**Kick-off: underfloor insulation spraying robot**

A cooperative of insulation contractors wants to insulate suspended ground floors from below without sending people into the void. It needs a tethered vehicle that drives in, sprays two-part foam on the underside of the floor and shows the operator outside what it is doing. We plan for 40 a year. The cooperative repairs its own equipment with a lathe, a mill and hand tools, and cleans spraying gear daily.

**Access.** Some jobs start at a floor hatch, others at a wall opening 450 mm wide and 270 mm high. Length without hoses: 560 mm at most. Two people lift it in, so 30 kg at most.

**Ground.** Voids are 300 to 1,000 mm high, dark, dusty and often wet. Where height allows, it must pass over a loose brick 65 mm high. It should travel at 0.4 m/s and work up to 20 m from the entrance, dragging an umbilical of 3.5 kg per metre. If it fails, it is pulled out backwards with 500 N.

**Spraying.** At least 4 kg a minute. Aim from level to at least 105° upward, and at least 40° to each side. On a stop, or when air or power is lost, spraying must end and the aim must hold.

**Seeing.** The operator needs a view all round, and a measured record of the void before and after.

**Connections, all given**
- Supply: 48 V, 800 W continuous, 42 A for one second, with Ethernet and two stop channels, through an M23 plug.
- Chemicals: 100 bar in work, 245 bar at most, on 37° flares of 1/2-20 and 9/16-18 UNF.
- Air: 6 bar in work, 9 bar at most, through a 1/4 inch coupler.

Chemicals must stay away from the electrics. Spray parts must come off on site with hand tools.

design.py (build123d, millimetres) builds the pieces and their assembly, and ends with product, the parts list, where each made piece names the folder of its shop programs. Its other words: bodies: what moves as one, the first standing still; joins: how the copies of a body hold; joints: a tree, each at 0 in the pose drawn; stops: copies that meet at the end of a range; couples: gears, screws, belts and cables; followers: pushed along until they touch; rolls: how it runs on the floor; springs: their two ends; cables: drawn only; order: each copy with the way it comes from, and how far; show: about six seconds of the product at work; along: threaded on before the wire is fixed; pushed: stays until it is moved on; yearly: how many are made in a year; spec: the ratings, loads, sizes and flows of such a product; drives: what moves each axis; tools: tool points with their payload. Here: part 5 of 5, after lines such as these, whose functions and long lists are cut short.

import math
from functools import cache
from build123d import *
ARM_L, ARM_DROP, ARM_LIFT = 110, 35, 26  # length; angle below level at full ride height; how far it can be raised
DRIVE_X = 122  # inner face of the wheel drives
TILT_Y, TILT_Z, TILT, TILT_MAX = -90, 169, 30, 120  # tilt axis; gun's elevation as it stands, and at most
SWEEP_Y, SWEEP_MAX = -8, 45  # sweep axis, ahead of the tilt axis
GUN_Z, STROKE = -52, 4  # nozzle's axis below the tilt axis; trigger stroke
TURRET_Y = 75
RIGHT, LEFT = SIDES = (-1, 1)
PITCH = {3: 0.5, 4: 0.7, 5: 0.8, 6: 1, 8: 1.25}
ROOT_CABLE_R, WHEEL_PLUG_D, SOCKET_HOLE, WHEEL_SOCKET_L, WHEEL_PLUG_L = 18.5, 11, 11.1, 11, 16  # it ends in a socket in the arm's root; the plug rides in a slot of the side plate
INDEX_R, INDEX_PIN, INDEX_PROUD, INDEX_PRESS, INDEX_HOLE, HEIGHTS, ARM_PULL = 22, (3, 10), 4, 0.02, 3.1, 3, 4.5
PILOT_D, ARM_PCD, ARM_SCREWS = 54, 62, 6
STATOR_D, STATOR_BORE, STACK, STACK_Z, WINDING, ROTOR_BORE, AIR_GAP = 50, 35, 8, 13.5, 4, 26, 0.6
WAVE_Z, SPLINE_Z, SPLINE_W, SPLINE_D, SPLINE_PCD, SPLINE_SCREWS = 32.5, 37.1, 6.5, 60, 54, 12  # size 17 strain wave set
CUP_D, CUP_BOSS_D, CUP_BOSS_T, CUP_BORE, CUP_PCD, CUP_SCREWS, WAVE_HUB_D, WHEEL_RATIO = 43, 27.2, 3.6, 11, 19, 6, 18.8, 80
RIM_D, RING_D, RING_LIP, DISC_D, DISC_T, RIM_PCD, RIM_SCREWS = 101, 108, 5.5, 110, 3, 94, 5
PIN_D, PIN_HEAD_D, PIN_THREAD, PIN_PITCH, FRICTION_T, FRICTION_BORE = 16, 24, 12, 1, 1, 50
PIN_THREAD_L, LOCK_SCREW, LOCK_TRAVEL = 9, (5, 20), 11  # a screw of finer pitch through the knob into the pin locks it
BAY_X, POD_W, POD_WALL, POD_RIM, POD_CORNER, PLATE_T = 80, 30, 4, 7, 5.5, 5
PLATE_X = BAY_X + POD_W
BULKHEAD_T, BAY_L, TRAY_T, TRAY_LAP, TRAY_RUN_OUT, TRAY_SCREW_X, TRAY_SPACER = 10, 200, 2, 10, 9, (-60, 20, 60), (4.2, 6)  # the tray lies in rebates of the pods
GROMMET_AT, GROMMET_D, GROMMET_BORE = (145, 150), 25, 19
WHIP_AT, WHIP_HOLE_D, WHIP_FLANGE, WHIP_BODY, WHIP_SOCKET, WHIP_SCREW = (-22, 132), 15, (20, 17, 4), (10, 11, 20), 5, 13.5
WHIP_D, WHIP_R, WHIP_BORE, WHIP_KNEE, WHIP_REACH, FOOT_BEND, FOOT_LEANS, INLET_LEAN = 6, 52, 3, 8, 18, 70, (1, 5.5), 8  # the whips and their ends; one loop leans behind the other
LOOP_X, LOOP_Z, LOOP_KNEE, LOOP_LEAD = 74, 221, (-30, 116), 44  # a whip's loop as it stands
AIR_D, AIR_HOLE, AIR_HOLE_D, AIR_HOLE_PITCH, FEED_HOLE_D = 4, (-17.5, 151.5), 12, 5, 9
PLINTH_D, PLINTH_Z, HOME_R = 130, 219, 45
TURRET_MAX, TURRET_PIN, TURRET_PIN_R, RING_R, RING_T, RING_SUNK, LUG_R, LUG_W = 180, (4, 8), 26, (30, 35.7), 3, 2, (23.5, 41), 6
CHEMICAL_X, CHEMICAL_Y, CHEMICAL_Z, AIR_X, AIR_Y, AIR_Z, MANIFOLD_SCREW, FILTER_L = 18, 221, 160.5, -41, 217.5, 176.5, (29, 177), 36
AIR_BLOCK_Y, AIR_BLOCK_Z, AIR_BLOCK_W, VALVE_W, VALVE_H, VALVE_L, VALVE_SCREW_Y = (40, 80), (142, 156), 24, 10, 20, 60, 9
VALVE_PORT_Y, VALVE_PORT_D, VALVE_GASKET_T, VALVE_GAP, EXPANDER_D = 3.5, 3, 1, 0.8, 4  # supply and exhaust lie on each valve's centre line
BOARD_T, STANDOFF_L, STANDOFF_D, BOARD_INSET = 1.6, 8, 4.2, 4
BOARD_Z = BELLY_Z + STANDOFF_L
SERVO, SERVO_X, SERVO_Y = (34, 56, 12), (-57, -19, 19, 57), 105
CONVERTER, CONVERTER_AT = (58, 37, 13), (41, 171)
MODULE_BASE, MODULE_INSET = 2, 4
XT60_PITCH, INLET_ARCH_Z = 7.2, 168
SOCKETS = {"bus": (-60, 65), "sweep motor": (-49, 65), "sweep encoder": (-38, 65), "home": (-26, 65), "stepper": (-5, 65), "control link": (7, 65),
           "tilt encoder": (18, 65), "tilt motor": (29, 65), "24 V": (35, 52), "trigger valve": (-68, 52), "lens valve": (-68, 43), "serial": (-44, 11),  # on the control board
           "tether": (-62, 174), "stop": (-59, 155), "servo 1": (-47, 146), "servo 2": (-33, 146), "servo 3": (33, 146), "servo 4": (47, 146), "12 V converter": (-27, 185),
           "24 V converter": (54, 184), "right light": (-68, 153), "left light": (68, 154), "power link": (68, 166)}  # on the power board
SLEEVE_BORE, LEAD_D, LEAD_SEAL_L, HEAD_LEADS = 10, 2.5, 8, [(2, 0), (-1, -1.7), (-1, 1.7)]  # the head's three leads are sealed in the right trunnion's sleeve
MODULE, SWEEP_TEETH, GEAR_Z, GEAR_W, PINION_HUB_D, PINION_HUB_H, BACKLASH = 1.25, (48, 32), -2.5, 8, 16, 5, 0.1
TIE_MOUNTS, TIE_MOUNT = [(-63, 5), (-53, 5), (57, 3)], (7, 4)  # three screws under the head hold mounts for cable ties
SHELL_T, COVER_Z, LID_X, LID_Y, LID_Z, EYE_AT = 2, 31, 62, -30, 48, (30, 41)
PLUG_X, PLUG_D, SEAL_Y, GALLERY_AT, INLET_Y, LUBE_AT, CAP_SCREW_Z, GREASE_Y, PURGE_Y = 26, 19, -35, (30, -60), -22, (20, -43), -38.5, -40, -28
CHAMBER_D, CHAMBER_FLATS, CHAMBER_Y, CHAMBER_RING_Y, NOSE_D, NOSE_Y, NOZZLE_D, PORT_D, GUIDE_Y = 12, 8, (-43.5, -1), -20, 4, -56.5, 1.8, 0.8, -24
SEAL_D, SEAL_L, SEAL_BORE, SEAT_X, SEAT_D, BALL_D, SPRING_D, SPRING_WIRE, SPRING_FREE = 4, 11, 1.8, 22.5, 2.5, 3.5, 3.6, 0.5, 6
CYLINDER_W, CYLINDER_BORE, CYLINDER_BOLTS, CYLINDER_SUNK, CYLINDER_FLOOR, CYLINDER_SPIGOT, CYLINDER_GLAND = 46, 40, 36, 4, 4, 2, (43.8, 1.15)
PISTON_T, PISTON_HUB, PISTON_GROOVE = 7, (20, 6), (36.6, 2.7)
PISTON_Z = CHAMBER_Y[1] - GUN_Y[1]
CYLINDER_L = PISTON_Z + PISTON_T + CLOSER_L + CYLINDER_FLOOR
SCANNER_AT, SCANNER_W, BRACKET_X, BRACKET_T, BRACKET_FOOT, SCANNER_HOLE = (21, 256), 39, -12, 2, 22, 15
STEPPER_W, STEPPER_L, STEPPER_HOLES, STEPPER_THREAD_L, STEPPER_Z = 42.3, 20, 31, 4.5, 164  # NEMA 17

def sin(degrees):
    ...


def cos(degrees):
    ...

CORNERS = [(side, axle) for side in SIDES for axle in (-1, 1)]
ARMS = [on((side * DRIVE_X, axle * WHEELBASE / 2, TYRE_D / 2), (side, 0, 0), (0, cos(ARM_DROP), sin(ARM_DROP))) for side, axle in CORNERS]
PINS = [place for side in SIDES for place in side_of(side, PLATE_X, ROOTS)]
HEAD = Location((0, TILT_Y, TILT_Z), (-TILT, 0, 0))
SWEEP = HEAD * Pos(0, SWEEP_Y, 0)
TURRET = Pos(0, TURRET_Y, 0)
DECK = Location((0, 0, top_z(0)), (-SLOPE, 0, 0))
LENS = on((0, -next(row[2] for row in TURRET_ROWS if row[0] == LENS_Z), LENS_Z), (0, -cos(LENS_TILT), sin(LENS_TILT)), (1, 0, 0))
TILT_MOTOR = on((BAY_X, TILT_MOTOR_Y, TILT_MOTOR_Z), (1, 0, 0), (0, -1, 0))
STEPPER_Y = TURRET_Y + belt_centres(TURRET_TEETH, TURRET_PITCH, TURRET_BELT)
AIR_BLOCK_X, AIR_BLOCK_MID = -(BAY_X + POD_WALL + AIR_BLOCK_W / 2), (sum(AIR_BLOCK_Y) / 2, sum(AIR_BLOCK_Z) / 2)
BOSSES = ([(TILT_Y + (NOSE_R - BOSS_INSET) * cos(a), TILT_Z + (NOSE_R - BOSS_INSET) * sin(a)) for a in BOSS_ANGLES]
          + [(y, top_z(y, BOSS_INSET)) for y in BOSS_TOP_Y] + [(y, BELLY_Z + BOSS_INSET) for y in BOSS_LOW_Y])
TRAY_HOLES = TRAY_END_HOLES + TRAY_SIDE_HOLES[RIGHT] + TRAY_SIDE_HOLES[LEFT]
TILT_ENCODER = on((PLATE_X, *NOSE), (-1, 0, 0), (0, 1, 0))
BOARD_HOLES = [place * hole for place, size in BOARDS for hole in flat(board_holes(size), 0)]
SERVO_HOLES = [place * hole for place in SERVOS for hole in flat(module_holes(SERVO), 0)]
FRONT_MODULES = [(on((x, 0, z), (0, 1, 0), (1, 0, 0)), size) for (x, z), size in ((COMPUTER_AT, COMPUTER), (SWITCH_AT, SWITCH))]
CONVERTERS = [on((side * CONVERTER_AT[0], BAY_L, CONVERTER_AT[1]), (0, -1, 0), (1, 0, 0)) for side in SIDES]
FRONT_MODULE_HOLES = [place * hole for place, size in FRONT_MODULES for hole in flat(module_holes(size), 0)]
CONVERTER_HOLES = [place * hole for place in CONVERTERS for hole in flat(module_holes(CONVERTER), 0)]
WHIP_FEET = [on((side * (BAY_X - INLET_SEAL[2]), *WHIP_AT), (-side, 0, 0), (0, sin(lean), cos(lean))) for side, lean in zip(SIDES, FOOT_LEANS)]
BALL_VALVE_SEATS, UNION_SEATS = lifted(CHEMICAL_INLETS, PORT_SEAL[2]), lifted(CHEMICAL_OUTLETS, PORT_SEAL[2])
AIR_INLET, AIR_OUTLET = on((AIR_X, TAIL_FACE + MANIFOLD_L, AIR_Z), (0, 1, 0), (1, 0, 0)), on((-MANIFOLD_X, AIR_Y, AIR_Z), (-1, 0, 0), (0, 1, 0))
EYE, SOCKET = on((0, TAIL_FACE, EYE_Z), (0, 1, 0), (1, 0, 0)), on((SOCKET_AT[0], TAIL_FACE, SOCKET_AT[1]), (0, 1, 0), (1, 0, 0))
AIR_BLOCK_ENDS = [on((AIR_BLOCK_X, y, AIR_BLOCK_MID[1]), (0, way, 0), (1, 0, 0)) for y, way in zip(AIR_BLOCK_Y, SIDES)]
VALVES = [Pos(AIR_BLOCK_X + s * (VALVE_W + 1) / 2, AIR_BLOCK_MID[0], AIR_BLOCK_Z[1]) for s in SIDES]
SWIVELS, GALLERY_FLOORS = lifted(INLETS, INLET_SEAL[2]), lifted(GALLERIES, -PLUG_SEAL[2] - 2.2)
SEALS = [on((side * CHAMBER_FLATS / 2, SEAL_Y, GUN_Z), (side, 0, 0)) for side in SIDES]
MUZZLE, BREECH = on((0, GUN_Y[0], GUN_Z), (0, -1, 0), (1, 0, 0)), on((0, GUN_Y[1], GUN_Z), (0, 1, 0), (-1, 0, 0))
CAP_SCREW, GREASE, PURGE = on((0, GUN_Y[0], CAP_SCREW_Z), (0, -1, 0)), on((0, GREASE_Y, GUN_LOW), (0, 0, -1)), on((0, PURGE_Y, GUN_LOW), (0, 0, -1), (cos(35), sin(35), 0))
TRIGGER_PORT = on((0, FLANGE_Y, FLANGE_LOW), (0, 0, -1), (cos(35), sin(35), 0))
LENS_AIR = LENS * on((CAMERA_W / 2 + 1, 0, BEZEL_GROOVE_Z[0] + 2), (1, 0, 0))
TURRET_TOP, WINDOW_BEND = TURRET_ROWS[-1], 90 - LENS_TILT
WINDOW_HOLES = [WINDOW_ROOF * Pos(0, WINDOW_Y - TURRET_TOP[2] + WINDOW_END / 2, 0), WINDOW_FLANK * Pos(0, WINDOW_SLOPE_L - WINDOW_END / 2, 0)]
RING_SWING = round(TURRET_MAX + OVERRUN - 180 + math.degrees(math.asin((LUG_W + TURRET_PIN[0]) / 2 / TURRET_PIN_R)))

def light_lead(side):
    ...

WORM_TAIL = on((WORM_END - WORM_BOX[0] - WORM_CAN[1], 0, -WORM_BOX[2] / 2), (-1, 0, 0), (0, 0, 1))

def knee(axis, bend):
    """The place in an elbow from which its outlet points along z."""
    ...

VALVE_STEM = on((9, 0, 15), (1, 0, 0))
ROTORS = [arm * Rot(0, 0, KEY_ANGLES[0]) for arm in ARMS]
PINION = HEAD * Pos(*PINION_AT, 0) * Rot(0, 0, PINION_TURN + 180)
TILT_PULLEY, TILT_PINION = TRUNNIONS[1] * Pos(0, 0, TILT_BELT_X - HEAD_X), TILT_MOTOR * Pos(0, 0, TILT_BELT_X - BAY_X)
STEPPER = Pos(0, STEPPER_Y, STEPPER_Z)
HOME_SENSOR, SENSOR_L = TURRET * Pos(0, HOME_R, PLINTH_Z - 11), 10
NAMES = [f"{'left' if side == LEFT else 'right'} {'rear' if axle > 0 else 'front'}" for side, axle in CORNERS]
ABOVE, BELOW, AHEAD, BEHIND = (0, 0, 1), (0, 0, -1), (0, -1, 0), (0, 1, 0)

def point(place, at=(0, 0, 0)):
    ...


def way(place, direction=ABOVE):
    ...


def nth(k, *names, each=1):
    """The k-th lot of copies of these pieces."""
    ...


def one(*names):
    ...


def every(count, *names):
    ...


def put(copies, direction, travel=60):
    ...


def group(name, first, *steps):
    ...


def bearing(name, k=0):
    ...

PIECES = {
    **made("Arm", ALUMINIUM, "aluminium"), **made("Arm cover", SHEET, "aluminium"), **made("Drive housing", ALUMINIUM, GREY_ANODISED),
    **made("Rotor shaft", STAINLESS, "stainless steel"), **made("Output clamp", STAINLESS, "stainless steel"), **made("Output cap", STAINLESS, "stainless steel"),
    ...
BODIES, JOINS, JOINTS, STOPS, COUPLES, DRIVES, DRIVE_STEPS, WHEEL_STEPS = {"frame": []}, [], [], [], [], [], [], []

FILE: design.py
for k, (name, (side, _)) in enumerate(zip(NAMES, CORNERS)):
    out, inward, n = (side, 0, 0), (-side, 0, 0), k + 1
    stator, plate = nth(k, "Stator stack", "Stator windings", "Hall board"), "Left plate-1" if side == LEFT else "Right plate-1"
    BODIES[f"{name} arm"] = (nth(k, "Arm", "Arm cover", "Stop pin", "Wheel socket", "Wheel plug", "Wave washer", "Root collar", "Thrust washer")
                             + nth(k, "Drive housing", "Circular spline", "Snap ring") + stator + nth(k, "Arm cover screw", "Index pin", each=4)
                             + nth(k, "Arm screw", each=ARM_SCREWS) + nth(k, "Spline screw", each=SPLINE_SCREWS)
                             + nth(k, "Rotor bearing outer ring", "Wheel bearing inner ring", each=2))
    BODIES[f"{name} rotor"] = (nth(k, "Rotor shaft", "Rotor magnets", "Rotor shim", "Wave generator", "Rotor washer", "Rotor end screw")
                               + nth(k, "Rotor bearing inner ring", "Generator set screw", each=2))
    BODIES[f"{name} wheel"] = (nth(k, "Wheel hub", "Bearing spacer", "Flexspline", "Friction shim", "Output clamp", "Bead ring", "Wheel seal", "Wheel disc")
                               + nth(k, "Clamp dowel", "Output cap", "Tyre", "Tyre foam", "Beadlock ring") + nth(k, "Output cap screw", each=RIM_SCREWS)
                               + nth(k, "Wheel bearing outer ring", each=2) + nth(k, "Output screw", each=CUP_SCREWS) + nth(k, "Bead ring screw", "Disc screw", each=RIM_SCREWS))
    BODIES[f"{name} knob"], BODIES[f"{name} lock"] = nth(k, "Arm knob"), nth(k, "Knob lock screw")
    JOINS += [[*nth(k, a, b), how] for a, b, how in (("Stop pin", "Arm", "glue"), ("Wheel socket", "Arm", "glue"), ("Stator stack", "Drive housing", "glue"), ("Rotor magnets", "Rotor shaft", "glue"),
                                                     ("Snap ring", "Drive housing", "snap"), ("Wheel seal", "Bead ring", "press"), ("Tyre", "Wheel hub", "press"),
                                                     ("Clamp dowel", "Flexspline", "press"), ("Output clamp", "Flexspline", "press"))]
    JOINS += [[f"Root pin-{n}", plate, "press"], [f"Friction ring-{n}", plate, "glue"], [f"Rotor bearing outer ring-{2 * k + 2}", f"Drive housing-{n}", "press"]]
    JOINS += [[copy, f"{host}-{n}", "press"] for piece, count, host in (("Rotor bearing inner ring", 2, "Rotor shaft"), ("Wheel bearing outer ring", 2, "Wheel hub"),
                                                                       ("Index pin", 4, "Arm")) for copy in nth(k, piece, each=count)]
    # The knob rises 1 mm a turn and its lock screw 0.8, so they jam if the knob is turned before the screw is out.
    unlocked = {f"{name} lock": 360 * LOCK_TRAVEL / PITCH[LOCK_SCREW[0]]}
    JOINTS += [{"name": f"{name} lock", "type": "screw", "on": "frame", "moves": f"{name} lock", "at": point(PINS[k]), "axis": out, "pitch": PITCH[LOCK_SCREW[0]],
                "range": [0, *unlocked.values()], "comes_out": True},
               {"name": f"{name} knob", "type": "screw", "on": "frame", "moves": f"{name} knob", "at": point(PINS[k]), "axis": out, "pitch": PIN_PITCH,
                "range": [0, 360 * PIN_THREAD_L / PIN_PITCH], "comes_out": True, "after": unlocked},
               {"name": f"{name} arm", "type": "turn-slide", "on": "frame", "moves": f"{name} arm", "at": point(PINS[k]), "axis": out,
                "range": {"slide": [0, ARM_PULL], "turn": sorted([0, -side * ARM_LIFT])},
                "after": {**unlocked, f"{name} knob": 360 * ARM_PULL / PIN_PITCH, f"{name} arm.slide": ARM_PULL}, "holds_by": [f"Index pin-{4 * k + 1}", plate]},
               *[{"name": f"{name} {part}", "type": "hinge", "on": f"{name} arm", "moves": f"{name} {part}", "at": point(ARMS[k]), "axis": [1, 0, 0]}
                 for part in ("wheel", "rotor")]]
    STOPS += [{"joint": f"{name} arm.turn", "at": end, "between": [f"Stop pin-{n}", plate]} for end in (0, -side * ARM_LIFT)]
    COUPLES += [{"follows": f"{name} rotor", "drive": f"{name} wheel", "ratio": -WHEEL_RATIO, "between": nth(k, "Wave generator", "Flexspline"), "unit": True}]
    DRIVES += [{"joint": f"{name} wheel", "by": nth(k, "Stator stack", "Rotor magnets"), "rated": 14, "peak": 40, "speed": 360}]
    DRIVE_STEPS += [
        group(f"{name} rotor", nth(k, "Rotor shaft"), put(nth(k, "Rotor magnets"), out), put(bearing("Rotor", 2 * k), inward)),
        group(f"{name} generator", nth(k, "Wave generator"), *[put([f"Generator set screw-{2 * k + i + 1}"], way(ROTORS[k], d), 30) for i, d in enumerate(((1, 0, 0), (0, 1, 0)))]),
        group(f"{name} ring", nth(k, "Bead ring"), put(nth(k, "Wheel seal"), inward)),
        group(f"{name} hub", nth(k, "Wheel hub"), put(bearing("Wheel", 2 * k + 1), inward), put(nth(k, "Bearing spacer"), inward), put(bearing("Wheel", 2 * k), inward),
              put([f"@{name} ring"], inward), put(nth(k, "Bead ring screw", each=RIM_SCREWS), inward)),
        group(f"{name} cup", nth(k, "Flexspline"), put(nth(k, "Clamp dowel"), out), put(nth(k, "Output clamp"), inward)),
        group(f"{name} arm", nth(k, "Arm"), put(nth(k, "Wave washer"), out), put(nth(k, "Stop pin", "Wheel socket", "Wheel plug") + nth(k, "Index pin", each=4), inward)),
        group(f"{name} drive", nth(k, "Drive housing"), put(bearing("Rotor", 2 * k + 1), inward), put(stator, inward), put([f"@{name} rotor"], inward),
              put([f"@{name} arm"], inward), put(nth(k, "Arm screw", each=ARM_SCREWS), inward), put(nth(k, "Arm cover"), out), put(nth(k, "Arm cover screw", each=4), out),
              put(nth(k, "Rotor shim"), out), put([f"@{name} generator"], out), put(nth(k, "Rotor washer"), out), put(nth(k, "Rotor end screw"), out),
              put(nth(k, "Circular spline"), out), put(nth(k, "Spline screw", each=SPLINE_SCREWS), out), put([f"@{name} hub"], out, 70), put(nth(k, "Snap ring"), out),
              put([f"@{name} cup"], out), put(nth(k, "Friction shim"), out), put(nth(k, "Output cap"), out), put(nth(k, "Output screw", each=CUP_SCREWS), out),
              put(nth(k, "Output cap screw", each=RIM_SCREWS), out),
              put(nth(k, "Tyre", "Tyre foam", "Beadlock ring"), out, 80), put(nth(k, "Wheel disc"), out), put(nth(k, "Disc screw", each=RIM_SCREWS), out))]
    WHEEL_STEPS += [put(nth(k, "Friction ring"), out), put([f"@{name} drive"], out, 90),
                    *[put(nth(k, piece), out, 80) for piece in ("Root collar", "Thrust washer", "Arm knob", "Knob lock screw")]]

BODIES |= {
    "head": (one("Platform", "Sweep bridge", "Head cover", "Head lid", "Front camera", "Cable trunnion", "Trunnion sleeve", "Drive trunnion", "Tilt pulley", "Tilt magnet",
                 "Low bearing outer ring", "Top bearing outer ring", "Tilt stop", "Sweep stop pin", "Camera film", "Lead seal") + nth(1, "Worm gearbox", "Worm motor", "Encoder")
             + every(2, "Tilt bearing inner ring", "Encoder spacer", "Sweep encoder screw", "Trunnion dowel", "Bridge dowel") + every(len(TIE_MOUNTS), "Tie mount", "Tie mount screw")
             + every(4, "Trunnion screw", "Pulley screw", "Bridge screw", "Head cover screw", "Lid screw", "Cover insert", "Lid insert", "Sweep motor screw")),
    "tilt pulley": one("Worm shaft", "Worm key", "Tilt motor pulley", "Tilt pulley set screw"),
    "sweep pinion": nth(1, "Worm shaft", "Worm key") + one("Sweep pinion", "Pinion set screw"),
    "gun": (one("Sweep spindle", "Sweep gear", "Sweep key", "Sweep circlip", "Sweep magnet", "Low bearing inner ring", "Top bearing inner ring", "Gun carrier", "Guard ring",
                "Gun body", "Right block", "Left block", "Air cap", "Trigger cylinder", "Cylinder O-ring", "Trigger spring", "Trigger elbow", "Purge elbow", "Gun dowel")
            + one("Guard front screw", "Gun port screw", "Grease nipple") + every(3, "Guard insert")
            + every(2, "Gear shim", "Guard screw", "Gun screw", "Filter plug", "Gallery plug", "Block face screw", "Inlet swivel", "Side seal", "Side seal O-ring",
                    "Seal spring", "Check ball", "Gallery seal", "Inlet seal") + every(4, "Spindle screw", "Block screw", "Cylinder screw")),
    "chamber": one("Mix chamber", "Chamber O-ring", "Trigger piston", "Piston O-ring"),
    "turret": (one("Turret spindle", "Turret sleeve", "Turret bearing inner ring", "Turret pulley", "Turret set screw", "Turret shim", "Turret base", "Home magnet",
                   "Turret stop pin", "Turret shell", "Camera panel", "Scanner window", "Window film", "Lens bezel", "Lens glass", "Turret camera", "Scanner bracket", "Laser scanner")
               + every(2, "Camera insert", "Camera screw", "Bracket screw", "Scanner screw", "Window insert", "Window screw") + every(4, "Turret base screw", "Shell screw")),
    "stop ring": one("Stop ring"),
    "stepper pulley": one("Stepper shaft", "Stepper pulley", "Stepper set screw")}
PODS, PIPES, BLOCKS = one("Right pod", "Left pod"), one("Right pipe", "Left pipe"), one("Right block", "Left block")
JOINS += [[copy, "Belly tray-1", "press"] for copy in every(len(BOARD_HOLES + SERVO_HOLES), "Standoff")]  # self-clinching
JOINS += [[f"{name}-{k + 1}", PODS[k], how] for name, how in (("Light strip", "glue"), ("Grommet", "snap"), ("Tilt bearing outer ring", "press")) for k in (0, 1)]
JOINS += [[copy, f"{host}-1", "press"] for name, count, host in (("Cover insert", 4, "Head cover"), ("Lid insert", 4, "Head lid"), ("Guard insert", 3, "Guard ring"),
                                                                 ("Camera insert", 2, "Turret shell"), ("Window insert", 2, "Turret shell"), ("Deck insert", 4, "Deck"))
          for copy in every(count, name)]
JOINS += [[copy, f"{host}-1", "press"] for name, count, host in (("Trunnion dowel", 2, "Platform"), ("Bridge dowel", 2, "Platform"), ("Sweep stop pin", 1, "Platform"),
                                                                 ("Tilt stop pin", 2, "Right pod"), ("Gun dowel", 1, "Gun carrier"), ("Turret stop pin", 1, "Turret base"),
                                                                 ("Expander plug", 1, "Air manifold")) for copy in every(count, name)]
JOINS += [[copy, ("Front bulkhead-1", "Rear bulkhead-1")[k % 2], "press"] for k, copy in enumerate(every(4, "Pod dowel"))]
JOINS += [[*one(a, b), "press"] for a, b in (("Tilt bearing inner ring", "Cable trunnion"), ("Low bearing outer ring", "Platform"), ("Low bearing inner ring", "Sweep spindle"),
                                             ("Top bearing outer ring", "Sweep bridge"), ("Top bearing inner ring", "Sweep spindle"),
                                             ("Turret bearing outer ring", "Turret bridge"), ("Lead seal", "Trunnion sleeve"),
                                             ("Turret bearing inner ring", "Turret spindle"), ("Turret seal", "Deck"))]
JOINS += [[f"Side seal O-ring-{k + 1}", BLOCKS[k], "press"] for k in (0, 1)]
JOINS += [["Tilt bearing inner ring-2", "Drive trunnion-1", "press"], ["Air tube grommet-1", PODS[0], "snap"], ["Air feed grommet-1", PODS[0], "snap"]]
JOINS += [[*one(a, b), "glue"] for a, b in (("Tilt magnet", "Drive trunnion"), ("Sweep magnet", "Sweep spindle"), ("Home magnet", "Turret base"), ("Home sensor", "Deck"),
                                            ("Front camera", "Head lid"), ("Camera panel", "Turret shell"), ("Window film", "Scanner window"), ("Camera film", "Head lid"),
                                            ("Lens bezel", "Turret shell"),
                                            ("Lens glass", "Lens bezel"), ("Trunnion sleeve", "Cable trunnion"), ("Turret sleeve", "Turret spindle"))]
JOINS += [["Sweep circlip-1", "Sweep spindle-1", "snap"], *[[f"Pipe grommet-{k + 1}", PODS[k], "snap"] for k in (0, 1)]]
JOINS += [[PIPES[k], f"Whip port-{k + 1}", "solder"] for k in (0, 1)]
for name, inlet in zip(("Isocyanate", "Resin"), BALL_VALVE_SEATS):  # a quarter turn clockwise shuts each
    BODIES[f"{name.lower()} lever"] = one(f"{name} lever")
    JOINTS += [{"name": f"{name.lower()} valve", "type": "hinge", "on": "frame", "moves": f"{name.lower()} lever", "at": point(inlet * VALVE_STEM), "axis": BELOW,
                "range": [0, 90], "holds_by": one(f"{name} valve", f"{name} lever")}]
GUN_UP, GUN_DOWN, GUN_AHEAD, GUN_BEHIND = (way(HEAD, d) for d in (ABOVE, BELOW, AHEAD, BEHIND))
TO_RIGHT, TO_LEFT = ACROSS = (-1, 0, 0), (1, 0, 0)
JOINTS += [
    {"name": "tilt", "type": "hinge", "on": "frame", "moves": "head", "at": point(HEAD), "axis": TO_RIGHT, "range": [-TILT, TILT_MAX - TILT]},
    {"name": "tilt pulley", "type": "hinge", "on": "frame", "moves": "tilt pulley", "at": point(TILT_PINION), "axis": TO_RIGHT},
    {"name": "sweep", "type": "hinge", "on": "head", "moves": "gun", "at": point(SWEEP), "axis": GUN_UP, "range": [-SWEEP_MAX, SWEEP_MAX]},
    {"name": "sweep pinion", "type": "hinge", "on": "head", "moves": "sweep pinion", "at": point(PINION), "axis": GUN_UP},
    {"name": "trigger", "type": "slide", "on": "gun", "moves": "chamber", "at": point(HEAD * MUZZLE), "axis": GUN_BEHIND, "range": [0, STROKE]},
    {"name": "turret", "type": "hinge", "on": "frame", "moves": "turret", "at": point(TURRET, (0, 0, PLINTH_Z)), "axis": ABOVE, "range": [-TURRET_MAX, TURRET_MAX]},
    {"name": "stop ring", "type": "hinge", "on": "frame", "moves": "stop ring", "at": point(TURRET, (0, 0, PLINTH_Z - 1)), "axis": ABOVE, "range": [-RING_SWING, RING_SWING]},
    {"name": "stepper pulley", "type": "hinge", "on": "frame", "moves": "stepper pulley", "at": point(STEPPER), "axis": ABOVE}]
STOPS += [{"joint": "trigger", "at": STROKE, "between": one("Trigger piston", "Trigger cylinder")}, {"joint": "trigger", "at": 0, "between": one("Mix chamber", "Air cap")},
          *[{"joint": "stop ring", "at": s * RING_SWING, "between": one("Stop ring", "Deck")} for s in SIDES]]
COUPLES += [{"follows": "tilt pulley", "drive": "tilt", "between": one("Tilt motor pulley", "Tilt pulley"), "belt": "Tilt belt-1"},
            {"follows": "sweep pinion", "drive": "sweep", "ratio": -SWEEP_TEETH[0] / SWEEP_TEETH[1], "between": one("Sweep pinion", "Sweep gear")},
            {"follows": "stepper pulley", "drive": "turret", "between": one("Stepper pulley", "Turret pulley"), "belt": "Turret belt-1"}]
# Tilt and sweep have no brakes of their own: their worms lock themselves
DRIVES += [{"joint": "tilt", "by": nth(0, "Worm gearbox", "Worm shaft"), "rated": 8.5, "peak": 12, "speed": 60, "brake": True},
           {"joint": "sweep", "by": nth(1, "Worm gearbox", "Worm shaft"), "rated": 4.2, "peak": 6, "speed": 120, "brake": True},
           {"joint": "trigger", "by": one("Trigger cylinder", "Trigger piston"), "rated": 685, "peak": 1030, "speed": 100},
           {"joint": "turret", "by": one("Stepper", "Stepper shaft"), "rated": 0.38, "peak": 0.53, "speed": 30}]

WINDOW_OUT = way(Rot(-WINDOW_BEND / 2, 0, 0))
LENS_OUT, LENS_IN, MODULE_SCREWS = way(LENS), way(LENS, BELOW), every(len(SERVO_HOLES + FRONT_MODULE_HOLES + CONVERTER_HOLES), "Module screw")
ORDER = [
    *DRIVE_STEPS,
    *[group(f"block {k + 1}", [BLOCKS[k]], *[put(nth(k, piece), ACROSS[1 - k], 25) for piece in ("Check ball", "Seal spring", "Side seal O-ring", "Side seal")],
            put(nth(k, "Filter plug"), GUN_DOWN), put(nth(k, "Gallery seal"), GUN_AHEAD), put(nth(k, "Gallery plug", "Block face screw"), GUN_AHEAD),
            put(nth(k, "Inlet seal"), ACROSS[k]), put(nth(k, "Inlet swivel"), ACROSS[k])) for k in (0, 1)],
    group("piston", one("Trigger piston"), put(one("Piston O-ring"), GUN_BEHIND, 20)),
    group("chamber", one("Mix chamber"), put(one("Chamber O-ring"), GUN_BEHIND, 30), put(["@piston"], GUN_BEHIND)),
    group("guard", one("Guard ring"), put(every(3, "Guard insert"), GUN_DOWN), put(one("Guard front screw"), GUN_DOWN)),
    group("gun", one("Gun body"), put(one("Cylinder O-ring"), GUN_BEHIND), put(["@chamber"], GUN_BEHIND, 70), put(one("Trigger spring"), GUN_BEHIND),
          put(one("Trigger cylinder"), GUN_BEHIND), put(every(4, "Cylinder screw"), GUN_BEHIND), put(one("Air cap", "Gun port screw"), GUN_AHEAD),
          put(one("Grease nipple", "Purge elbow", "Trigger elbow"), GUN_DOWN),
          *[step for k in (0, 1) for step in (put([f"@block {k + 1}"], ACROSS[k]), put(nth(k, "Block screw", each=2), ACROSS[k]))]),
    group("carrier", one("Gun carrier"), put(one("Gun dowel"), GUN_DOWN), put(one("Sweep spindle"), GUN_UP), put(every(4, "Spindle screw"), GUN_UP),
          put(one("Sweep magnet"), GUN_UP), put(["@guard"], GUN_UP), put(every(2, "Guard screw"), GUN_DOWN)),
    group("platform", one("Platform"), put(bearing("Low") + one("Sweep stop pin"), GUN_DOWN), put(every(2, "Bridge dowel") + every(len(TIE_MOUNTS), "Tie mount"), GUN_UP),
          put(every(len(TIE_MOUNTS), "Tie mount screw"), GUN_DOWN), *[put(nth(k, "Trunnion dowel"), ACROSS[k]) for k in (0, 1)]),
    group("sweep drive", one("Sweep bridge"), put(bearing("Top"), GUN_UP), put(nth(1, "Worm gearbox", "Worm motor", "Worm shaft"), GUN_UP),
          put(every(4, "Sweep motor screw"), GUN_DOWN), {"put": ["Worm key-2"], "path": [way(PINION, (2, 0, 0)), way(HEAD, (0, 0, -40))]},
          put(one("Sweep pinion"), GUN_DOWN), put(one("Pinion set screw"), way(PINION, TO_RIGHT))),
    group("lid", one("Head lid"), put(every(4, "Lid insert"), GUN_DOWN), {"put": one("Front camera"), "path": [way(HEAD, (0, 4, 0)), way(HEAD, (0, 0, -30))]},
          put(one("Camera film"), GUN_AHEAD)),
    group("head cover", one("Head cover"), put(every(4, "Cover insert"), GUN_DOWN), put(["@lid"], GUN_UP), put(every(4, "Lid screw"), GUN_DOWN)),
    group("head", ["@platform"], put(["@carrier"], GUN_DOWN), put(one("Gear shim"), GUN_UP), {"put": one("Sweep key"), "path": [[5, 0, 0], way(HEAD, (0, 0, 40))]},
          put(one("Sweep gear"), GUN_UP), put(["Gear shim-2"], GUN_UP), put(["@sweep drive"], GUN_UP), put(every(4, "Bridge screw"), GUN_DOWN, 90),
          put(one("Sweep circlip"), GUN_UP),
          put(every(2, "Encoder spacer"), GUN_UP), put(["Encoder-2"], GUN_UP), put(every(2, "Sweep encoder screw"), GUN_UP), put(["@head cover"], GUN_UP, 70),
          put(every(4, "Head cover screw"), GUN_DOWN, 90)),
    group("turret bridge", one("Turret bridge"), put(bearing("Turret"), ABOVE), put(one("Bearing retainer"), ABOVE), put(every(4, "Retainer screw"), ABOVE),
          put(one("Turret spindle"), ABOVE), put(one("Turret sleeve"), ABOVE, 70), put(one("Turret shim"), BELOW), put(one("Turret pulley"), BELOW),
          put(one("Turret set screw"), TO_LEFT, 80)),
    group("stepper", one("Stepper", "Stepper shaft"), put(one("Stepper pulley"), ABOVE), put(one("Stepper set screw"), TO_LEFT), put(every(4, "Stepper spacer"), ABOVE)),
    group("turret drive", ["@turret bridge"], {"put": one("Turret belt"), "in_place": "wound"}, put(["@stepper"], BELOW),
          put(every(4, "Stepper washer"), ABOVE), put(every(4, "Stepper screw"), ABOVE)),
    group("front bulkhead", one("Front bulkhead"), put(one("Computer", "Ethernet switch"), BEHIND), put(MODULE_SCREWS[8:12], BEHIND),
          *[put([f"Pod dowel-{2 * k + 1}"], ACROSS[k]) for k in (0, 1)],
          put(every(2, "Guide spacer"), AHEAD), put(one("Hose guide"), AHEAD), put(every(2, "Guide screw"), AHEAD)),
    group("rear bulkhead", one("Rear bulkhead"), put(one("12 V converter", "24 V converter"), AHEAD), put(MODULE_SCREWS[12:], AHEAD),
          put(one("Tether socket", "Tether plug"), BEHIND), put(one("Recovery eye", "Breather"), BEHIND), *[put([f"Pod dowel-{2 * k + 2}"], ACROSS[k]) for k in (0, 1)]),
    group("air valves", one("Air manifold"), put(one("Expander plug"), TO_RIGHT), put(one("Valve gasket"), ABOVE), put(one("Trigger valve", "Lens valve"), ABOVE),
          put(every(4, "Valve screw"), ABOVE), put(one("Purge regulator"), AHEAD), put(["Air fitting-2"], BEHIND)),
    group("tilt motor", one("Worm gearbox", "Worm motor", "Worm shaft"), put(one("Worm key"), BEHIND), put(one("Tilt motor pulley"), TO_LEFT),
          put(one("Tilt pulley set screw"), AHEAD)),
    group("right pod", one("Right pod"), put(bearing("Tilt"), TO_RIGHT), put(every(2, "Tilt stop pin"), TO_RIGHT),
          put(one("Grommet", "Air tube grommet", "Air feed grommet", "Pipe grommet"), TO_RIGHT),
          put(one("Light strip"), TO_RIGHT), put(one("Cheek screw"), AHEAD), put(["@air valves"], TO_RIGHT), put(every(2, "Air manifold screw"), TO_LEFT)),
    group("left pod", one("Left pod"), put(bearing("Tilt", 1), TO_LEFT), put(nth(1, "Grommet", "Pipe grommet"), TO_LEFT),
          put(["Light strip-2"], TO_LEFT), put(["Cheek screw-2"], AHEAD), put(one("Tilt slide"), TO_LEFT), put(["@tilt motor"], TO_RIGHT),
          put(every(4, "Tilt motor screw"), TO_LEFT), put(every(4, "Slide screw"), TO_LEFT)),  # these are tightened once the belt is on
    group("drive trunnion", one("Drive trunnion"), put(one("Tilt magnet"), TO_LEFT)),
    group("right plate", one("Right plate"), put(nth(0, "Root pin", each=2), TO_LEFT)),
    group("left plate", one("Left plate"), put(nth(1, "Root pin", each=2), TO_RIGHT), put(one("Encoder"), TO_RIGHT), put(every(2, "Tilt encoder screw"), TO_RIGHT)),
    group("turret base", one("Turret base"), put(one("Home magnet", "Turret stop pin"), BELOW), put(one("Scanner bracket"), ABOVE), put(every(2, "Bracket screw"), ABOVE)),
    group("bezel", one("Lens bezel"), put(one("Lens glass"), LENS_IN)),
    group("turret shell", one("Turret shell"), put(one("Camera panel"), LENS_OUT), put(["@bezel"], LENS_OUT),
          *[put(nth(k, "Window insert"), way(hole)) for k, hole in enumerate(WINDOW_HOLES)], *[put(one(piece), WINDOW_OUT) for piece in ("Scanner window", "Window film")],
          *[put(nth(k, "Window screw"), way(hole)) for k, hole in enumerate(WINDOW_HOLES)],
          {"put": every(2, "Camera insert"), "path": [way(LENS, (0, 0, -6)), [0, 0, -60]]}, {"put": one("Turret camera"), "path": [way(LENS, (0, 0, -18)), [0, 0, -60]]},
          {"put": every(2, "Camera screw"), "path": [way(LENS, (0, 0, -8)), [0, 0, -60]]}),
    group("deck", one("Deck"), put(one("Turret seal"), ABOVE), put(one("Home sensor") + every(4, "Deck insert"), BELOW), put(["@turret drive"], BELOW),
          put(every(4, "Turret bridge screw"), BELOW), put(one("Stop ring"), ABOVE), put(["@turret base"], ABOVE), put(every(4, "Turret base screw"), ABOVE),
          put(one("Laser scanner"), TO_LEFT, 90), put(every(2, "Scanner screw"), TO_RIGHT, 90), put(["@turret shell"], ABOVE, 80),
          *[put(nth(k, "Shell screw", each=2), ACROSS[k]) for k in (0, 1)]),
    group("hose manifold", one("Hose manifold"), put(every(2, "Port seal"), BEHIND), put(one("Isocyanate valve", "Isocyanate lever"), BEHIND),
          put(one("Resin valve", "Resin lever"), BEHIND), put(one("Air fitting"), TO_RIGHT),
          *[put([copy], ACROSS[k]) for k in (0, 1) for copy in (f"Port seal-{k + 3}", f"Pipe union-{k + 1}")]),
    *[group(f"pipe {k + 1}", nth(k, "Whip port"), put([PIPES[k]], BEHIND)) for k in (0, 1)],
    group("tray", one("Belly tray"), put(every(len(BOARD_HOLES + SERVO_HOLES), "Standoff"), BELOW), put(one("Control board", "Power board") + every(4, "Servo drive"), ABOVE),
          put(every(len(BOARD_HOLES), "Board screw") + MODULE_SCREWS[:8], ABOVE), put(one("Tray gasket"), ABOVE), put(every(len(TRAY_HOLES), "Tray spacer"), ABOVE)),
    {"put": ["@right pod"]}, put(["@front bulkhead"], TO_LEFT), put(["@rear bulkhead"], TO_LEFT), put(nth(0, "Pod screw", each=4), TO_RIGHT),
    put(["@left pod"], TO_LEFT, 80), put(nth(1, "Pod screw", each=4), TO_LEFT), put(["@tray"], BELOW), put(every(len(TRAY_HOLES), "Tray screw"), BELOW),
    put(["@hose manifold"], BEHIND, 80), put(every(2, "Manifold screw"), BEHIND, 80), put(one("Air filter"), BEHIND), put(one("Air coupler"), BEHIND),
    *[step for k in (0, 1) for step in (put([f"@pipe {k + 1}"], ACROSS[k]), put(nth(k, "Whip port screw"), ACROSS[k]),
                                        put(nth(k, "Whip seal"), ACROSS[1 - k], 25), put(nth(k, "Whip fitting"), ACROSS[1 - k], 25))],
    put(["@head"], AHEAD, 150), put(one("Cable trunnion"), TO_RIGHT), put(one("Tilt stop"), TO_RIGHT), put(every(4, "Trunnion screw"), TO_RIGHT),
    put(one("Trunnion sleeve"), TO_RIGHT), put(one("Lead seal"), TO_RIGHT),
    put(["@drive trunnion"], TO_LEFT), put(one("Tilt pulley"), TO_LEFT), put(every(4, "Pulley screw"), TO_LEFT), {"put": one("Tilt belt"), "in_place": "wound"},
    *[step for k, name in enumerate(("right", "left"))
      for step in (put(nth(k, "Plate gasket"), ACROSS[k]), put([f"@{name} plate"], ACROSS[k]), put(nth(k, "Plate screw", each=len(BOSSES)), ACROSS[k]))],
    put(one("Skid bar"), BEHIND), *[put(nth(k, "Skid screw"), ACROSS[k]) for k in (0, 1)],
    put(one("Deck gasket"), ABOVE), put(["@deck"], ABOVE, 90), put(every(4, "Thumb screw") + every(2, "Deck screw"), way(DECK)),
    *WHEEL_STEPS, put(["@gun"], GUN_DOWN), put(every(2, "Gun screw"), GUN_DOWN)]


# ================================================================ cables, air tubes and hoses
def cable(d, finish, *stops, bend=3.3):
    """From its first stop to its last, round the corners between; a stop is a point of the frame, or (body, point)."""
    stops = [(stop[0], Vector(stop[1])) if isinstance(stop[0], str) else ("frame", Vector(stop)) for stop in stops]
    runs = [b - a for (_, a), (_, b) in zip(stops, stops[1:])]
    ways = [run.normalized() for run in runs]
    turns = [0] + [math.radians(a.get_angle(b)) for a, b in zip(ways, ways[1:])] + [0]
    room = [run.length / max(math.tan(a / 2) + math.tan(b / 2), 1e-3) for run, a, b in zip(runs, turns, turns[1:])]
    through = [(*stops[0], ways[0])]
    for (body, corner), before, after, turn, *fits in zip(stops[1:], ways, ways[1:], turns[1:], room, room[1:]):
        radius = min(bend * d / min(max(turn, 0.2), 1), *fits)
        reach = radius * math.tan(turn / 2)
        through.append((body, corner - before * reach, before))
        if turn > 1:
            through.append((body, corner + (after - before).normalized() * radius * (1 / math.cos(turn / 2) - 1), (before + after).normalized()))
        through.append((body, corner + after * reach, after))
    through.append((*stops[-1], ways[-1]))
    kept = through[:1] + [b for a, b in zip(through, through[1:-1]) if min((b[1] - a[1]).length, (b[1] - through[-1][1]).length) > 1.5] + through[-1:]
    return {"d": d, "finish": finish, "through": [[body, [round(v, 2) for v in at], [round(v, 3) for v in heading]] for body, at, heading in kept]}


def carried(body, place, *points):
    return [(body, point(place, at)) for at in points]

def socket(name, z):
    """Up from that socket of a board to the height z."""
    return [(*SOCKETS[name], BOARD_Z + BOARD_T), (*SOCKETS[name], z)]


def plug(place, size, column, row, reach):
    """Toward that plug of a cased unit, from so far above it."""
    return [point(place, (column * size[0] / 3, row * (size[1] / 2 - 2 * MODULE_INSET - 4), size[2] + z)) for z in (reach, 0)]


def servo_plug(k, column, row):
    return SERVO_X[k] + column * SERVO[0] / 3, SERVO_Y + row * (SERVO[1] / 2 - 2 * MODULE_INSET - 1), BOARD_Z + SERVO[2] - 0.8


def inlet_core(finish, pole, pin, over):
    """A single core of 4 mm2: from its pin of the tether socket up over the drive fuse, and down into its pole of the XT60."""
    x, y = SOCKETS["tether"][0], SOCKETS["tether"][1] + pole * XT60_PITCH / 2
    return cable(4, finish, *[point(SOCKET, (*pin, -BULKHEAD_T - z)) for z in (3, 13)], (*over, INLET_ARCH_Z), (x, y, INLET_ARCH_Z), (x, y, BOARD_Z + BOARD_T))


def through_grommet(dy, dz, *xs):
    return [(x, GROMMET_AT[0] + dy, GROMMET_AT[1] + dz) for x in xs]


def to_head(lane, x, slot, offset):
    """Through the right grommet, forward along the pod and in through the hollow trunnion."""
    return [*through_grommet(*slot, x, lane), (lane, GROMMET_AT[0] + slot[0], 184), (lane, -50, 184), *carried("head", HEAD, (lane, *offset))]


def arch(k, inset=0):
    """The two upper corners of the loop that rises from that whip port, or of a tube so far inside it."""
    rise = (LOOP_Z - WHIP_AT[1]) / sin(FOOT_BEND) / cos(FOOT_LEANS[k])
    x, y, _ = point(WHIP_FEET[k] * knee(WHIP_KNEE, FOOT_BEND), (0, 0, rise))
    return [(x - SIDES[k] * inset * math.tan(math.radians(FOOT_BEND / 2)), y, LOOP_Z - inset), (SIDES[k] * (inset - LOOP_X), y, LOOP_Z - inset)]


def whip(k):
    """Up from its port, over behind the head, down the far cheek and forward to the far side block."""
    start, inlet = WHIP_FEET[k] * knee(WHIP_KNEE, FOOT_BEND), HEAD * SWIVELS[1 - k] * knee(WHIP_KNEE, 90)
    return cable(WHIP_D, WHIP, point(start, (0, 0, WHIP_REACH)), *arch(k), ("head", (-SIDES[k] * LOOP_X, *LOOP_KNEE)),
                 *carried("gun", inlet, (0, 0, WHIP_REACH + LOOP_LEAD), (0, 0, WHIP_REACH)), bend=WHIP_R / WHIP_D)


def through_wall(y, z):
    """Straight out through a grommet of the right pod."""
    return [(-BAY_X - POD_WALL, y, z), (-BAY_X, y, z)]


def to_gun(x, bore, inset, over, port, axis):
    """Out through the upper or lower bore of the air grommet, behind the right whip's foot, strapped inside its loop, and under the head to an elbow of the gun."""
    y, z = AIR_HOLE[0], AIR_HOLE[1] + bore * AIR_HOLE_PITCH / 2
    rise, fall = arch(0, inset)
    behind = [(4 - BAY_X, y, z), (rise[0] - (rise[2] - z) * cos(FOOT_BEND) / sin(FOOT_BEND), -BULKHEAD_T - AIR_D / 2 - 0.5, z)]
    return [(x, y, z), *through_wall(y, z), *behind, tuple((Vector(behind[1]) * 3 + Vector(rise)) / 4), rise, fall, ("head", (fall[0], LOOP_KNEE[0] - 2, LOOP_KNEE[1] + 12)),
            *carried("head", HEAD, over), *carried("gun", HEAD * port, (46, 0, axis), (10, 0, axis))]


WIRE, RED, GREY, AIR, WHIP = "black rubber", "#b3261e plastic", "#8a8d92 plastic", "#1d1f24 plastic", "#d9dbe0 plastic"
computer, switch = (lambda *where, unit=unit: plug(*unit, *where) for unit in FRONT_MODULES)
low_volts, high_volts = (lambda *where, place=place: plug(place, CONVERTER, *where) for place in CONVERTERS)
WORK_PORT_Z = AIR_BLOCK_Z[1] + VALVE_GAP + VALVE_H - 5
LANE_X, VALVE_FRONT, VALVE_BACK = PLATE_X - 6.2, AIR_BLOCK_MID[0] + 5 - VALVE_L / 2, AIR_BLOCK_MID[0] + 9 + VALVE_L / 2
TRIGGER_X, LENS_X = (place.position.X for place in VALVES)
MOTOR_PLUG, SUPPLY_PLUG = -1, 1  # their columns, the same on all four servo drives
CABLES = []
# Each wheel's lead has a loop of slack in the pod: the arm is drawn off its pin with the plug following, and is unplugged by hand.
for k, (name, (side, axle), servo) in enumerate(zip(NAMES, CORNERS, (1, 0, 2, 3))):
    root, end, lane, wall = ARM_L - ROOT_CABLE_R, servo_plug(servo, MOTOR_PLUG, 1), side * LANE_X, side * (PLATE_X - 2.7)
    CABLES += [cable(4, WIRE, *carried(f"{name} arm", ARMS[k], (STATOR_D / 2 - 3, 0, 4.25), (root - WHEEL_PLUG_D / 2, 0, 4.25)))]
    from_plug = carried(f"{name} arm", ARMS[k], *[(root, side * y, LANE_X - DRIVE_X) for y in (WHEEL_PLUG_D / 2, 20)])
    in_pod = ([(lane, -44, 190), (wall, 8, 190), (wall, 8, 134), (lane, 90, 134), *through_grommet(-3, -5, lane, side * 62), (end[0], 142, 141)] if axle < 0 else
              [(lane, 177, 186), (lane, GROMMET_AT[0] + 4, 186), *through_grommet(4, -5, lane, end[0])])
    CABLES += [cable(4, WIRE, *from_plug, *in_pod, end, bend=3.05)]
CABLES += [cable(3, RED, *socket(f"servo {k + 1}", 141), servo_plug(k, SUPPLY_PLUG, 1)) for k in range(4)]
CABLES += [cable(2.5, GREY, *socket("bus", 136), servo_plug(0, -1, -1))]
CABLES += [cable(2.5, GREY, a, (a[0], 76, a[2]), (b[0], 76, b[2]), b) for a, b in ((servo_plug(k, 0, -1), servo_plug(k + 1, -1, -1)) for k in range(3))]
CABLES += [
    inlet_core(RED, 1, (3, -3), (-30, 180)), inlet_core(WIRE, -1, (5, 2), (-28, 174)),
    cable(3.5, GREY, point(SOCKET, (-2, -4, -BULKHEAD_T - 3)), (-50, 186, 146), (-50, 172, 155), *socket("stop", 155)[::-1]),
    cable(3, GREY, point(SOCKET, (-4, 0, -BULKHEAD_T - 3)), (-52, 172, 136), (-48, 140, 160), (-38, 44, 157), *switch(-1, 1, 28)),
    cable(3, GREY, *switch(-1, -1, 18)[::-1], *computer(1, -1, 14)),
    cable(3, RED, *socket("12 V converter", 146), (-24, 168, 152), *low_volts(1, -1, 14)),
    cable(3, RED, *socket("24 V converter", 138), *high_volts(1, -1, 14)),
    cable(3, RED, *low_volts(-1, 1, 20)[::-1], *computer(-1, 1, 24)),
    cable(2.5, RED, *low_volts(0, 1, 20)[::-1], (-42, 110, 165), (-28, 36, 152), *switch(1, 1, 16)),
    cable(2.5, RED, *low_volts(1, 1, 14)[::-1], (-32, 150, 170), (-30, 104, 154), (-3.5, TURRET_Y - 0.5, 156), *carried("turret", TURRET, (-3.5, -0.5, 228), (-8, -6, 262)),
          *carried("turret", TURRET * LENS, (-6, 22, -22.5), (-6, 10, -22.5))),
    cable(3.5, RED, *high_volts(0, -1, 20)[::-1], *socket("24 V", 158)[::-1]),
    cable(2.5, GREY, *socket("serial", 140), (-44, 34, 140), *computer(0, 1, 16)),
    cable(2.5, GREY, *socket("control link", 143), (29, 100, 150), (29, 135, 150), *socket("power link", 150)[::-1]),
    cable(3, WIRE, *socket("tilt motor", 154), (42, 142, 166), *[point(TILT_MOTOR * WORM_TAIL, (10, 0, z)) for z in (14, 2.5)]),
    cable(2.5, GREY, *socket("tilt encoder", 146), *through_grommet(0, 6, 32, LANE_X + 1), (LANE_X + 2, 100, 178), (LANE_X + 2.7, TILT_Y, 192), point(TILT_ENCODER, (0, -8, 3.5))),
    cable(3, WIRE, *socket("stepper", 149), (-37, 100, 149), (-37, STEPPER_Y, 149), point(STEPPER, (-STEPPER_W / 2 - 4, 0, 5 - STEPPER_L))),
    cable(2.5, GREY, *socket("home", 152), (-36, 120, 162), (-36, 120, 200), point(HOME_SENSOR, (0, 0, -8)), point(HOME_SENSOR)),
    *[cable(2.5, WIRE, point(light_lead(side)), point(light_lead(side), (0, 0, -18)), *through_grommet(6.5, 1.5, side * 100, side * 72), *socket(name, 146)[::-1])
      for side, name in zip(SIDES, ("right light", "left light"))],
    *[cable(2.5, WIRE, *socket(name, z), *through_grommet(*slot, -66, x), (x, 110, 170), (x, VALVE_BACK, 170))
      for name, z, slot, x in (("trigger valve", 146, (-6.5, 0), TRIGGER_X), ("lens valve", 152, (-6, 3.5), LENS_X - 3))],
    cable(LEAD_D, WIRE, *socket("sweep motor", 147), *to_head(-101.5, -56, (-2.5, 6.5), HEAD_LEADS[0]),
          *carried("head", HEAD, (-58.5, *HEAD_LEADS[0]), (-58.5, 2, 18.5), (-58.5, 17.5, 18.5))),
    cable(LEAD_D, GREY, *socket("sweep encoder", 147), *to_head(-104, -44, (1, 7), HEAD_LEADS[1]),
          *carried("head", HEAD, (-50, *HEAD_LEADS[1]), (-36, SWEEP_Y, 21), (-20, SWEEP_Y, 21))),
    cable(LEAD_D, GREY, *computer(-1, -1, 12)[::-1], (-63, 36, 170), *to_head(-106.5, -63, (4.5, 5.5), HEAD_LEADS[2]),
          *carried("head", HEAD, (-66, *HEAD_LEADS[2]), (-50, 3, 2), (-50, 3, 40), (-20, -8, 41), (EYE_AT[0], -8, EYE_AT[1]), (EYE_AT[0], LID_Y + SHELL_T + 6, EYE_AT[1]))),
    cable(3.5, GREY, *switch(0, 1, 16)[::-1], (16, 50, 150), (0, TURRET_Y - 3.5, 150), *carried("turret", TURRET, (0, -3.5, 265)),
          *carried("turret", TURRET * LENS, (0, 24, -22.5), (0, 10, -22.5))),
    cable(2.5, GREY, *computer(1, 1, 16)[::-1], (-9, 52, 153), (-1, TURRET_Y + 4, 153), *carried("turret", TURRET, (-1, 4, SCANNER_AT[1] - SCANNER_W / 2))),
    # Air at 6 bar: filter -> tail manifold -> air manifold -> trigger valve -> the piston's front; -> regulator -> the gun's purge port; -> lens valve -> the bezel's groove.
    cable(AIR_D, AIR, point(AIR_OUTLET, (0, 0, 12)), *through_wall(AIR_Y, AIR_Z)[::-1], (-101, AIR_Y, AIR_Z), (-88, 170, 172), (-88, 135, 168), (-88, 122, 152),
          *[point(AIR_BLOCK_ENDS[1], (0, 0, z)) for z in (24, 12)]),
    cable(AIR_D, AIR, (TRIGGER_X, VALVE_FRONT, WORK_PORT_Z), (TRIGGER_X, 20, WORK_PORT_Z), *to_gun(TRIGGER_X, 1, 5, (39, 46, -50), TRIGGER_PORT, 6.5), bend=(WHIP_R - 5) / AIR_D),
    cable(AIR_D, AIR, point(AIR_BLOCK_ENDS[0], (0, 0, 42)), *to_gun(AIR_BLOCK_X, -1, 9, (34, 42, -47), PURGE, 17), bend=(WHIP_R - 9) / AIR_D),
    cable(AIR_D, AIR, (LENS_X, VALVE_FRONT, WORK_PORT_Z), (LENS_X, 18, WORK_PORT_Z), (-95, 18, 199), (-95, 70, 186), (-95, GROMMET_AT[0], 186), *through_grommet(0, 0.5, -95, -34),
          (-30, 104, 143), (3.8, TURRET_Y - 0.5, 146), *carried("turret", TURRET, (3.8, -0.5, 228), (6, -8, 252), (38, -22, 252)),
          *carried("turret", TURRET * LENS_AIR, (0, 0, 14), (0, 0, 0))),
    # Each whip is one free loop between two fixed ends. Its own stiffness holds it up between bulkhead and guide: it sinks as the gun tilts up, and rises again as the gun comes down.
    # It is 355 long, keeps R 50 over the whole tilt, and comes to R 35 only at the ends of tilt and sweep together.
    whip(0), whip(1),
    # The umbilical: two chemical hoses and air in one sleeve, and the tether.
    *[cable(11, finish, point(port, (0, 0, z)), point(port, (0, 0, z + 16)), (x, 328, height), (x, 348, height))
      for port, z, x, height, finish in ((BALL_VALVE_SEATS[0], 40, -7, 160, RED), (BALL_VALVE_SEATS[1], 40, 7, 160, "#1f45c0 plastic"), (AIR_INLET, FILTER_L + 26, -9, 173, AIR))],
    # The tether's stainless cable stocking hangs on the eye by a strop of its own, with slack between it and the plug.
    cable(3, GREY, point(EYE, (0, 0, 32)), (0, 280, 136), (52, 350, 133)),
    cable(13, GREY, (52, 351.5, 133.5), (150, 364, 131)),
    cable(3, GREY, point(EYE, (0, 0, 32)), (0, 290, 139), (0, 345, 146)),  # the sleeve's towing strop: the eye takes its drag, not the hoses
    cable(46, "#1630d8 plastic", (0, 335, 165), (0, 500, 170), (330, 500, 160), (560, 345, 5), (645, 260, 225), (683, 190, 380), (724, 70, 584)),
    cable(11, "#f2481e plastic", point(SOCKET, (0, 0, 54)), point(SOCKET, (0, 0, 130)), (270, 380, 128), (440, 360, 8), (612, 330, 22), (735, 285, 44),
          (822, 240, 105), (812, 215, 215),
          (770, 160, 370), (782, 115, 510), (826, 70, 603), bend=7)]

# The proportioner works at 100 bar, which sprays about 4.5 kg a minute: of resin at 0.25 Pa s pipe and whip then take 23 bar, passages and nozzle 24, and the 0.8 port 53.
# The two jets enter at 65 m/s, 0.45 off the axis; the mix leaves the nozzle at 26 m/s, and its swirl opens it into a cone of about 22 degrees.
# The side seals drag with 85 N at 100 bar and 200 N at 245 bar, at a friction of 0.4. The spring shuts the gun against that with 260 N whenever the air is off,
# vented or lost; to open it takes 590 N at the most, and the piston gives 640 N at 5.6 bar.
# Each chemical runs through the tail manifold and its pipe; through its whip and the far side block to its check ball, which the pressure lifts; and on through side seal and mix chamber.
FLOWS = [{"of": "air", "bar": 6, "in": point(AIR_INLET, (0, 0, FILTER_L + 24)), "out": point(AIR_OUTLET, (0, 0, 10)), "bore": 2},
         {"of": "air", "bar": 6, "in": point(HEAD * TRIGGER_PORT, (8, 0, 6.5)), "out": point(HEAD * BREECH, (0, -16, CYLINDER_SPIGOT - 0.5)), "bore": 2}]
for k, far, liquid in ((0, 1, "isocyanate"), (1, 0, "polyol resin")):
    FLOWS += [{"of": liquid, "bar": 100, "in": point(BALL_VALVE_SEATS[k], (0, 0, 38)), "out": point(WHIP_FEET[k] * knee(WHIP_KNEE, FOOT_BEND), (0, 0, WHIP_REACH - 2)), "bore": 2},
              {"of": liquid, "bar": 100, "in": point(HEAD * SWIVELS[far], (WHIP_REACH - 2, 0, WHIP_KNEE)), "out": point(HEAD, (SIDES[far] * (SEAT_X + 1.5), SEAL_Y, GUN_Z)), "bore": 1},
              {"of": liquid, "bar": 100, "in": point(HEAD * SEALS[far], (0, 0, SEAL_L - 1)), "out": point(HEAD, (0, NOSE_Y + STROKE + 1, GUN_Z)), "bore": PORT_D,
               "open": {"trigger": STROKE}, "shut": {"trigger": 0}}]

product = {
    "name": "Underfloor insulation spraying robot",
    "yearly": 40,
    "pieces": PIECES,
    "bodies": BODIES,
    "joins": JOINS,
    "joints": JOINTS,
    "stops": STOPS,
    "couples": COUPLES,
    "followers": [{"joint": "stop ring", "between": one("Stop ring", "Turret stop pin"), "pushed": True}],
    "springs": [{"copy": "Trigger spring-1", "from": ["gun", point(HEAD * BREECH, (0, 0, CYLINDER_L - CYLINDER_FLOOR))],
                 "to": ["chamber", point(HEAD * BREECH, (0, 0, PISTON_Z + PISTON_T))]}],
    "drives": DRIVES,
    "tools": [{"on": "Air cap-1", "at": point(HEAD, (0, NOSE_Y, GUN_Z)), "payload_kg": 0.5}],
    "rolls": {"along": AHEAD, "wheels": [[f"{name} wheel", f"Tyre-{k + 1}"] for k, name in enumerate(NAMES)]},
    # 48 V, 17 A rated and 42 A for a second: tether (2 x 4 mm2) -> 30 A connector -> two single cores -> XT60 on the power board, which has a suppressor and three branches.
    # Drives, fused 25 A: two DC-rated stop relays in series, then a slow 7 A fuse for each servo drive (5 A, 10 A peak; it feeds a wheel motor of 3.4 A
    # and reads its Hall sensors through the wheel cable and its plug), and a 4 A fuse for the 24 V converter.
    # Stop: each channel of the console's button feeds one relay's coil through the tether, so that a cut core or a short to ground drops it; a third stops the proportioner.
    # The console reads the voltage behind each relay, cuts the supply if one stays shut, and on a reset precharges the drives through a small relay and a resistor across the second.
    # 24 V, 4 A: converter -> control board: two DRV8871 (tilt and sweep motors, 1 A, limited at 1.4 A), an A4988 (stepper, 1 A), two MOSFETs (trigger and lens air valves).
    # A stop drops these: the trigger valve vents, the trigger spring shuts the gun, and the worms hold tilt and sweep. The turret homes from its stop to the Hall switch.
    # 5 V, 0.5 A: regulator on the control board -> microcontroller, CAN transceiver, tilt and sweep encoders, home sensor.
    # 12 V, 2.5 A, fused 2 A ahead of the relays: converter -> computer, Ethernet switch and turret camera, each by its own lead; front camera and scanner hang on the computer's USB.
    # The head's three leads end there in plugs under 8 mm across, which pass the trunnion's 10 mm sleeve.
    # Lights, fused 0.5 A ahead of the relays: two 48 V strips of 0.1 A; they burn unless the control board dims them through the link.
    # On each board, sockets of one series and pin count have the same pin-out; the CAN lines have a suppressor at their socket.
    "cables": CABLES,
    "order": ORDER,
    "show": [{"light": True, "seconds": 0.3}, {"move": {"roll": 300, "turret": 120}, "seconds": 1.5}, {"move": {"tilt": 50, "sweep": -40, "turret": -70}, "seconds": 1.2},
             {"move": {"trigger": STROKE}, "seconds": 0.2}, {"move": {"sweep": 40, "turret": 0}, "seconds": 1}, {"move": {"sweep": -40, "tilt": 25, "roll": 150}, "seconds": 1},
             {"move": {"trigger": 0}, "seconds": 0.2}, {"move": {"sweep": 0, "tilt": 0, "roll": 0}, "seconds": 1}],
    "spec": {"grams": 26000,
             "volts": 48, "watts": 800,
             "loads": [{"on": "Recovery eye-1", "newtons": 500, "way": BEHIND}, {"in": "Trigger cylinder-1", "bar": 9},
                       *[{"in": copy, "bar": 245} for copy in ("Hose manifold-1", *BLOCKS)]],
             "flows": FLOWS},
}
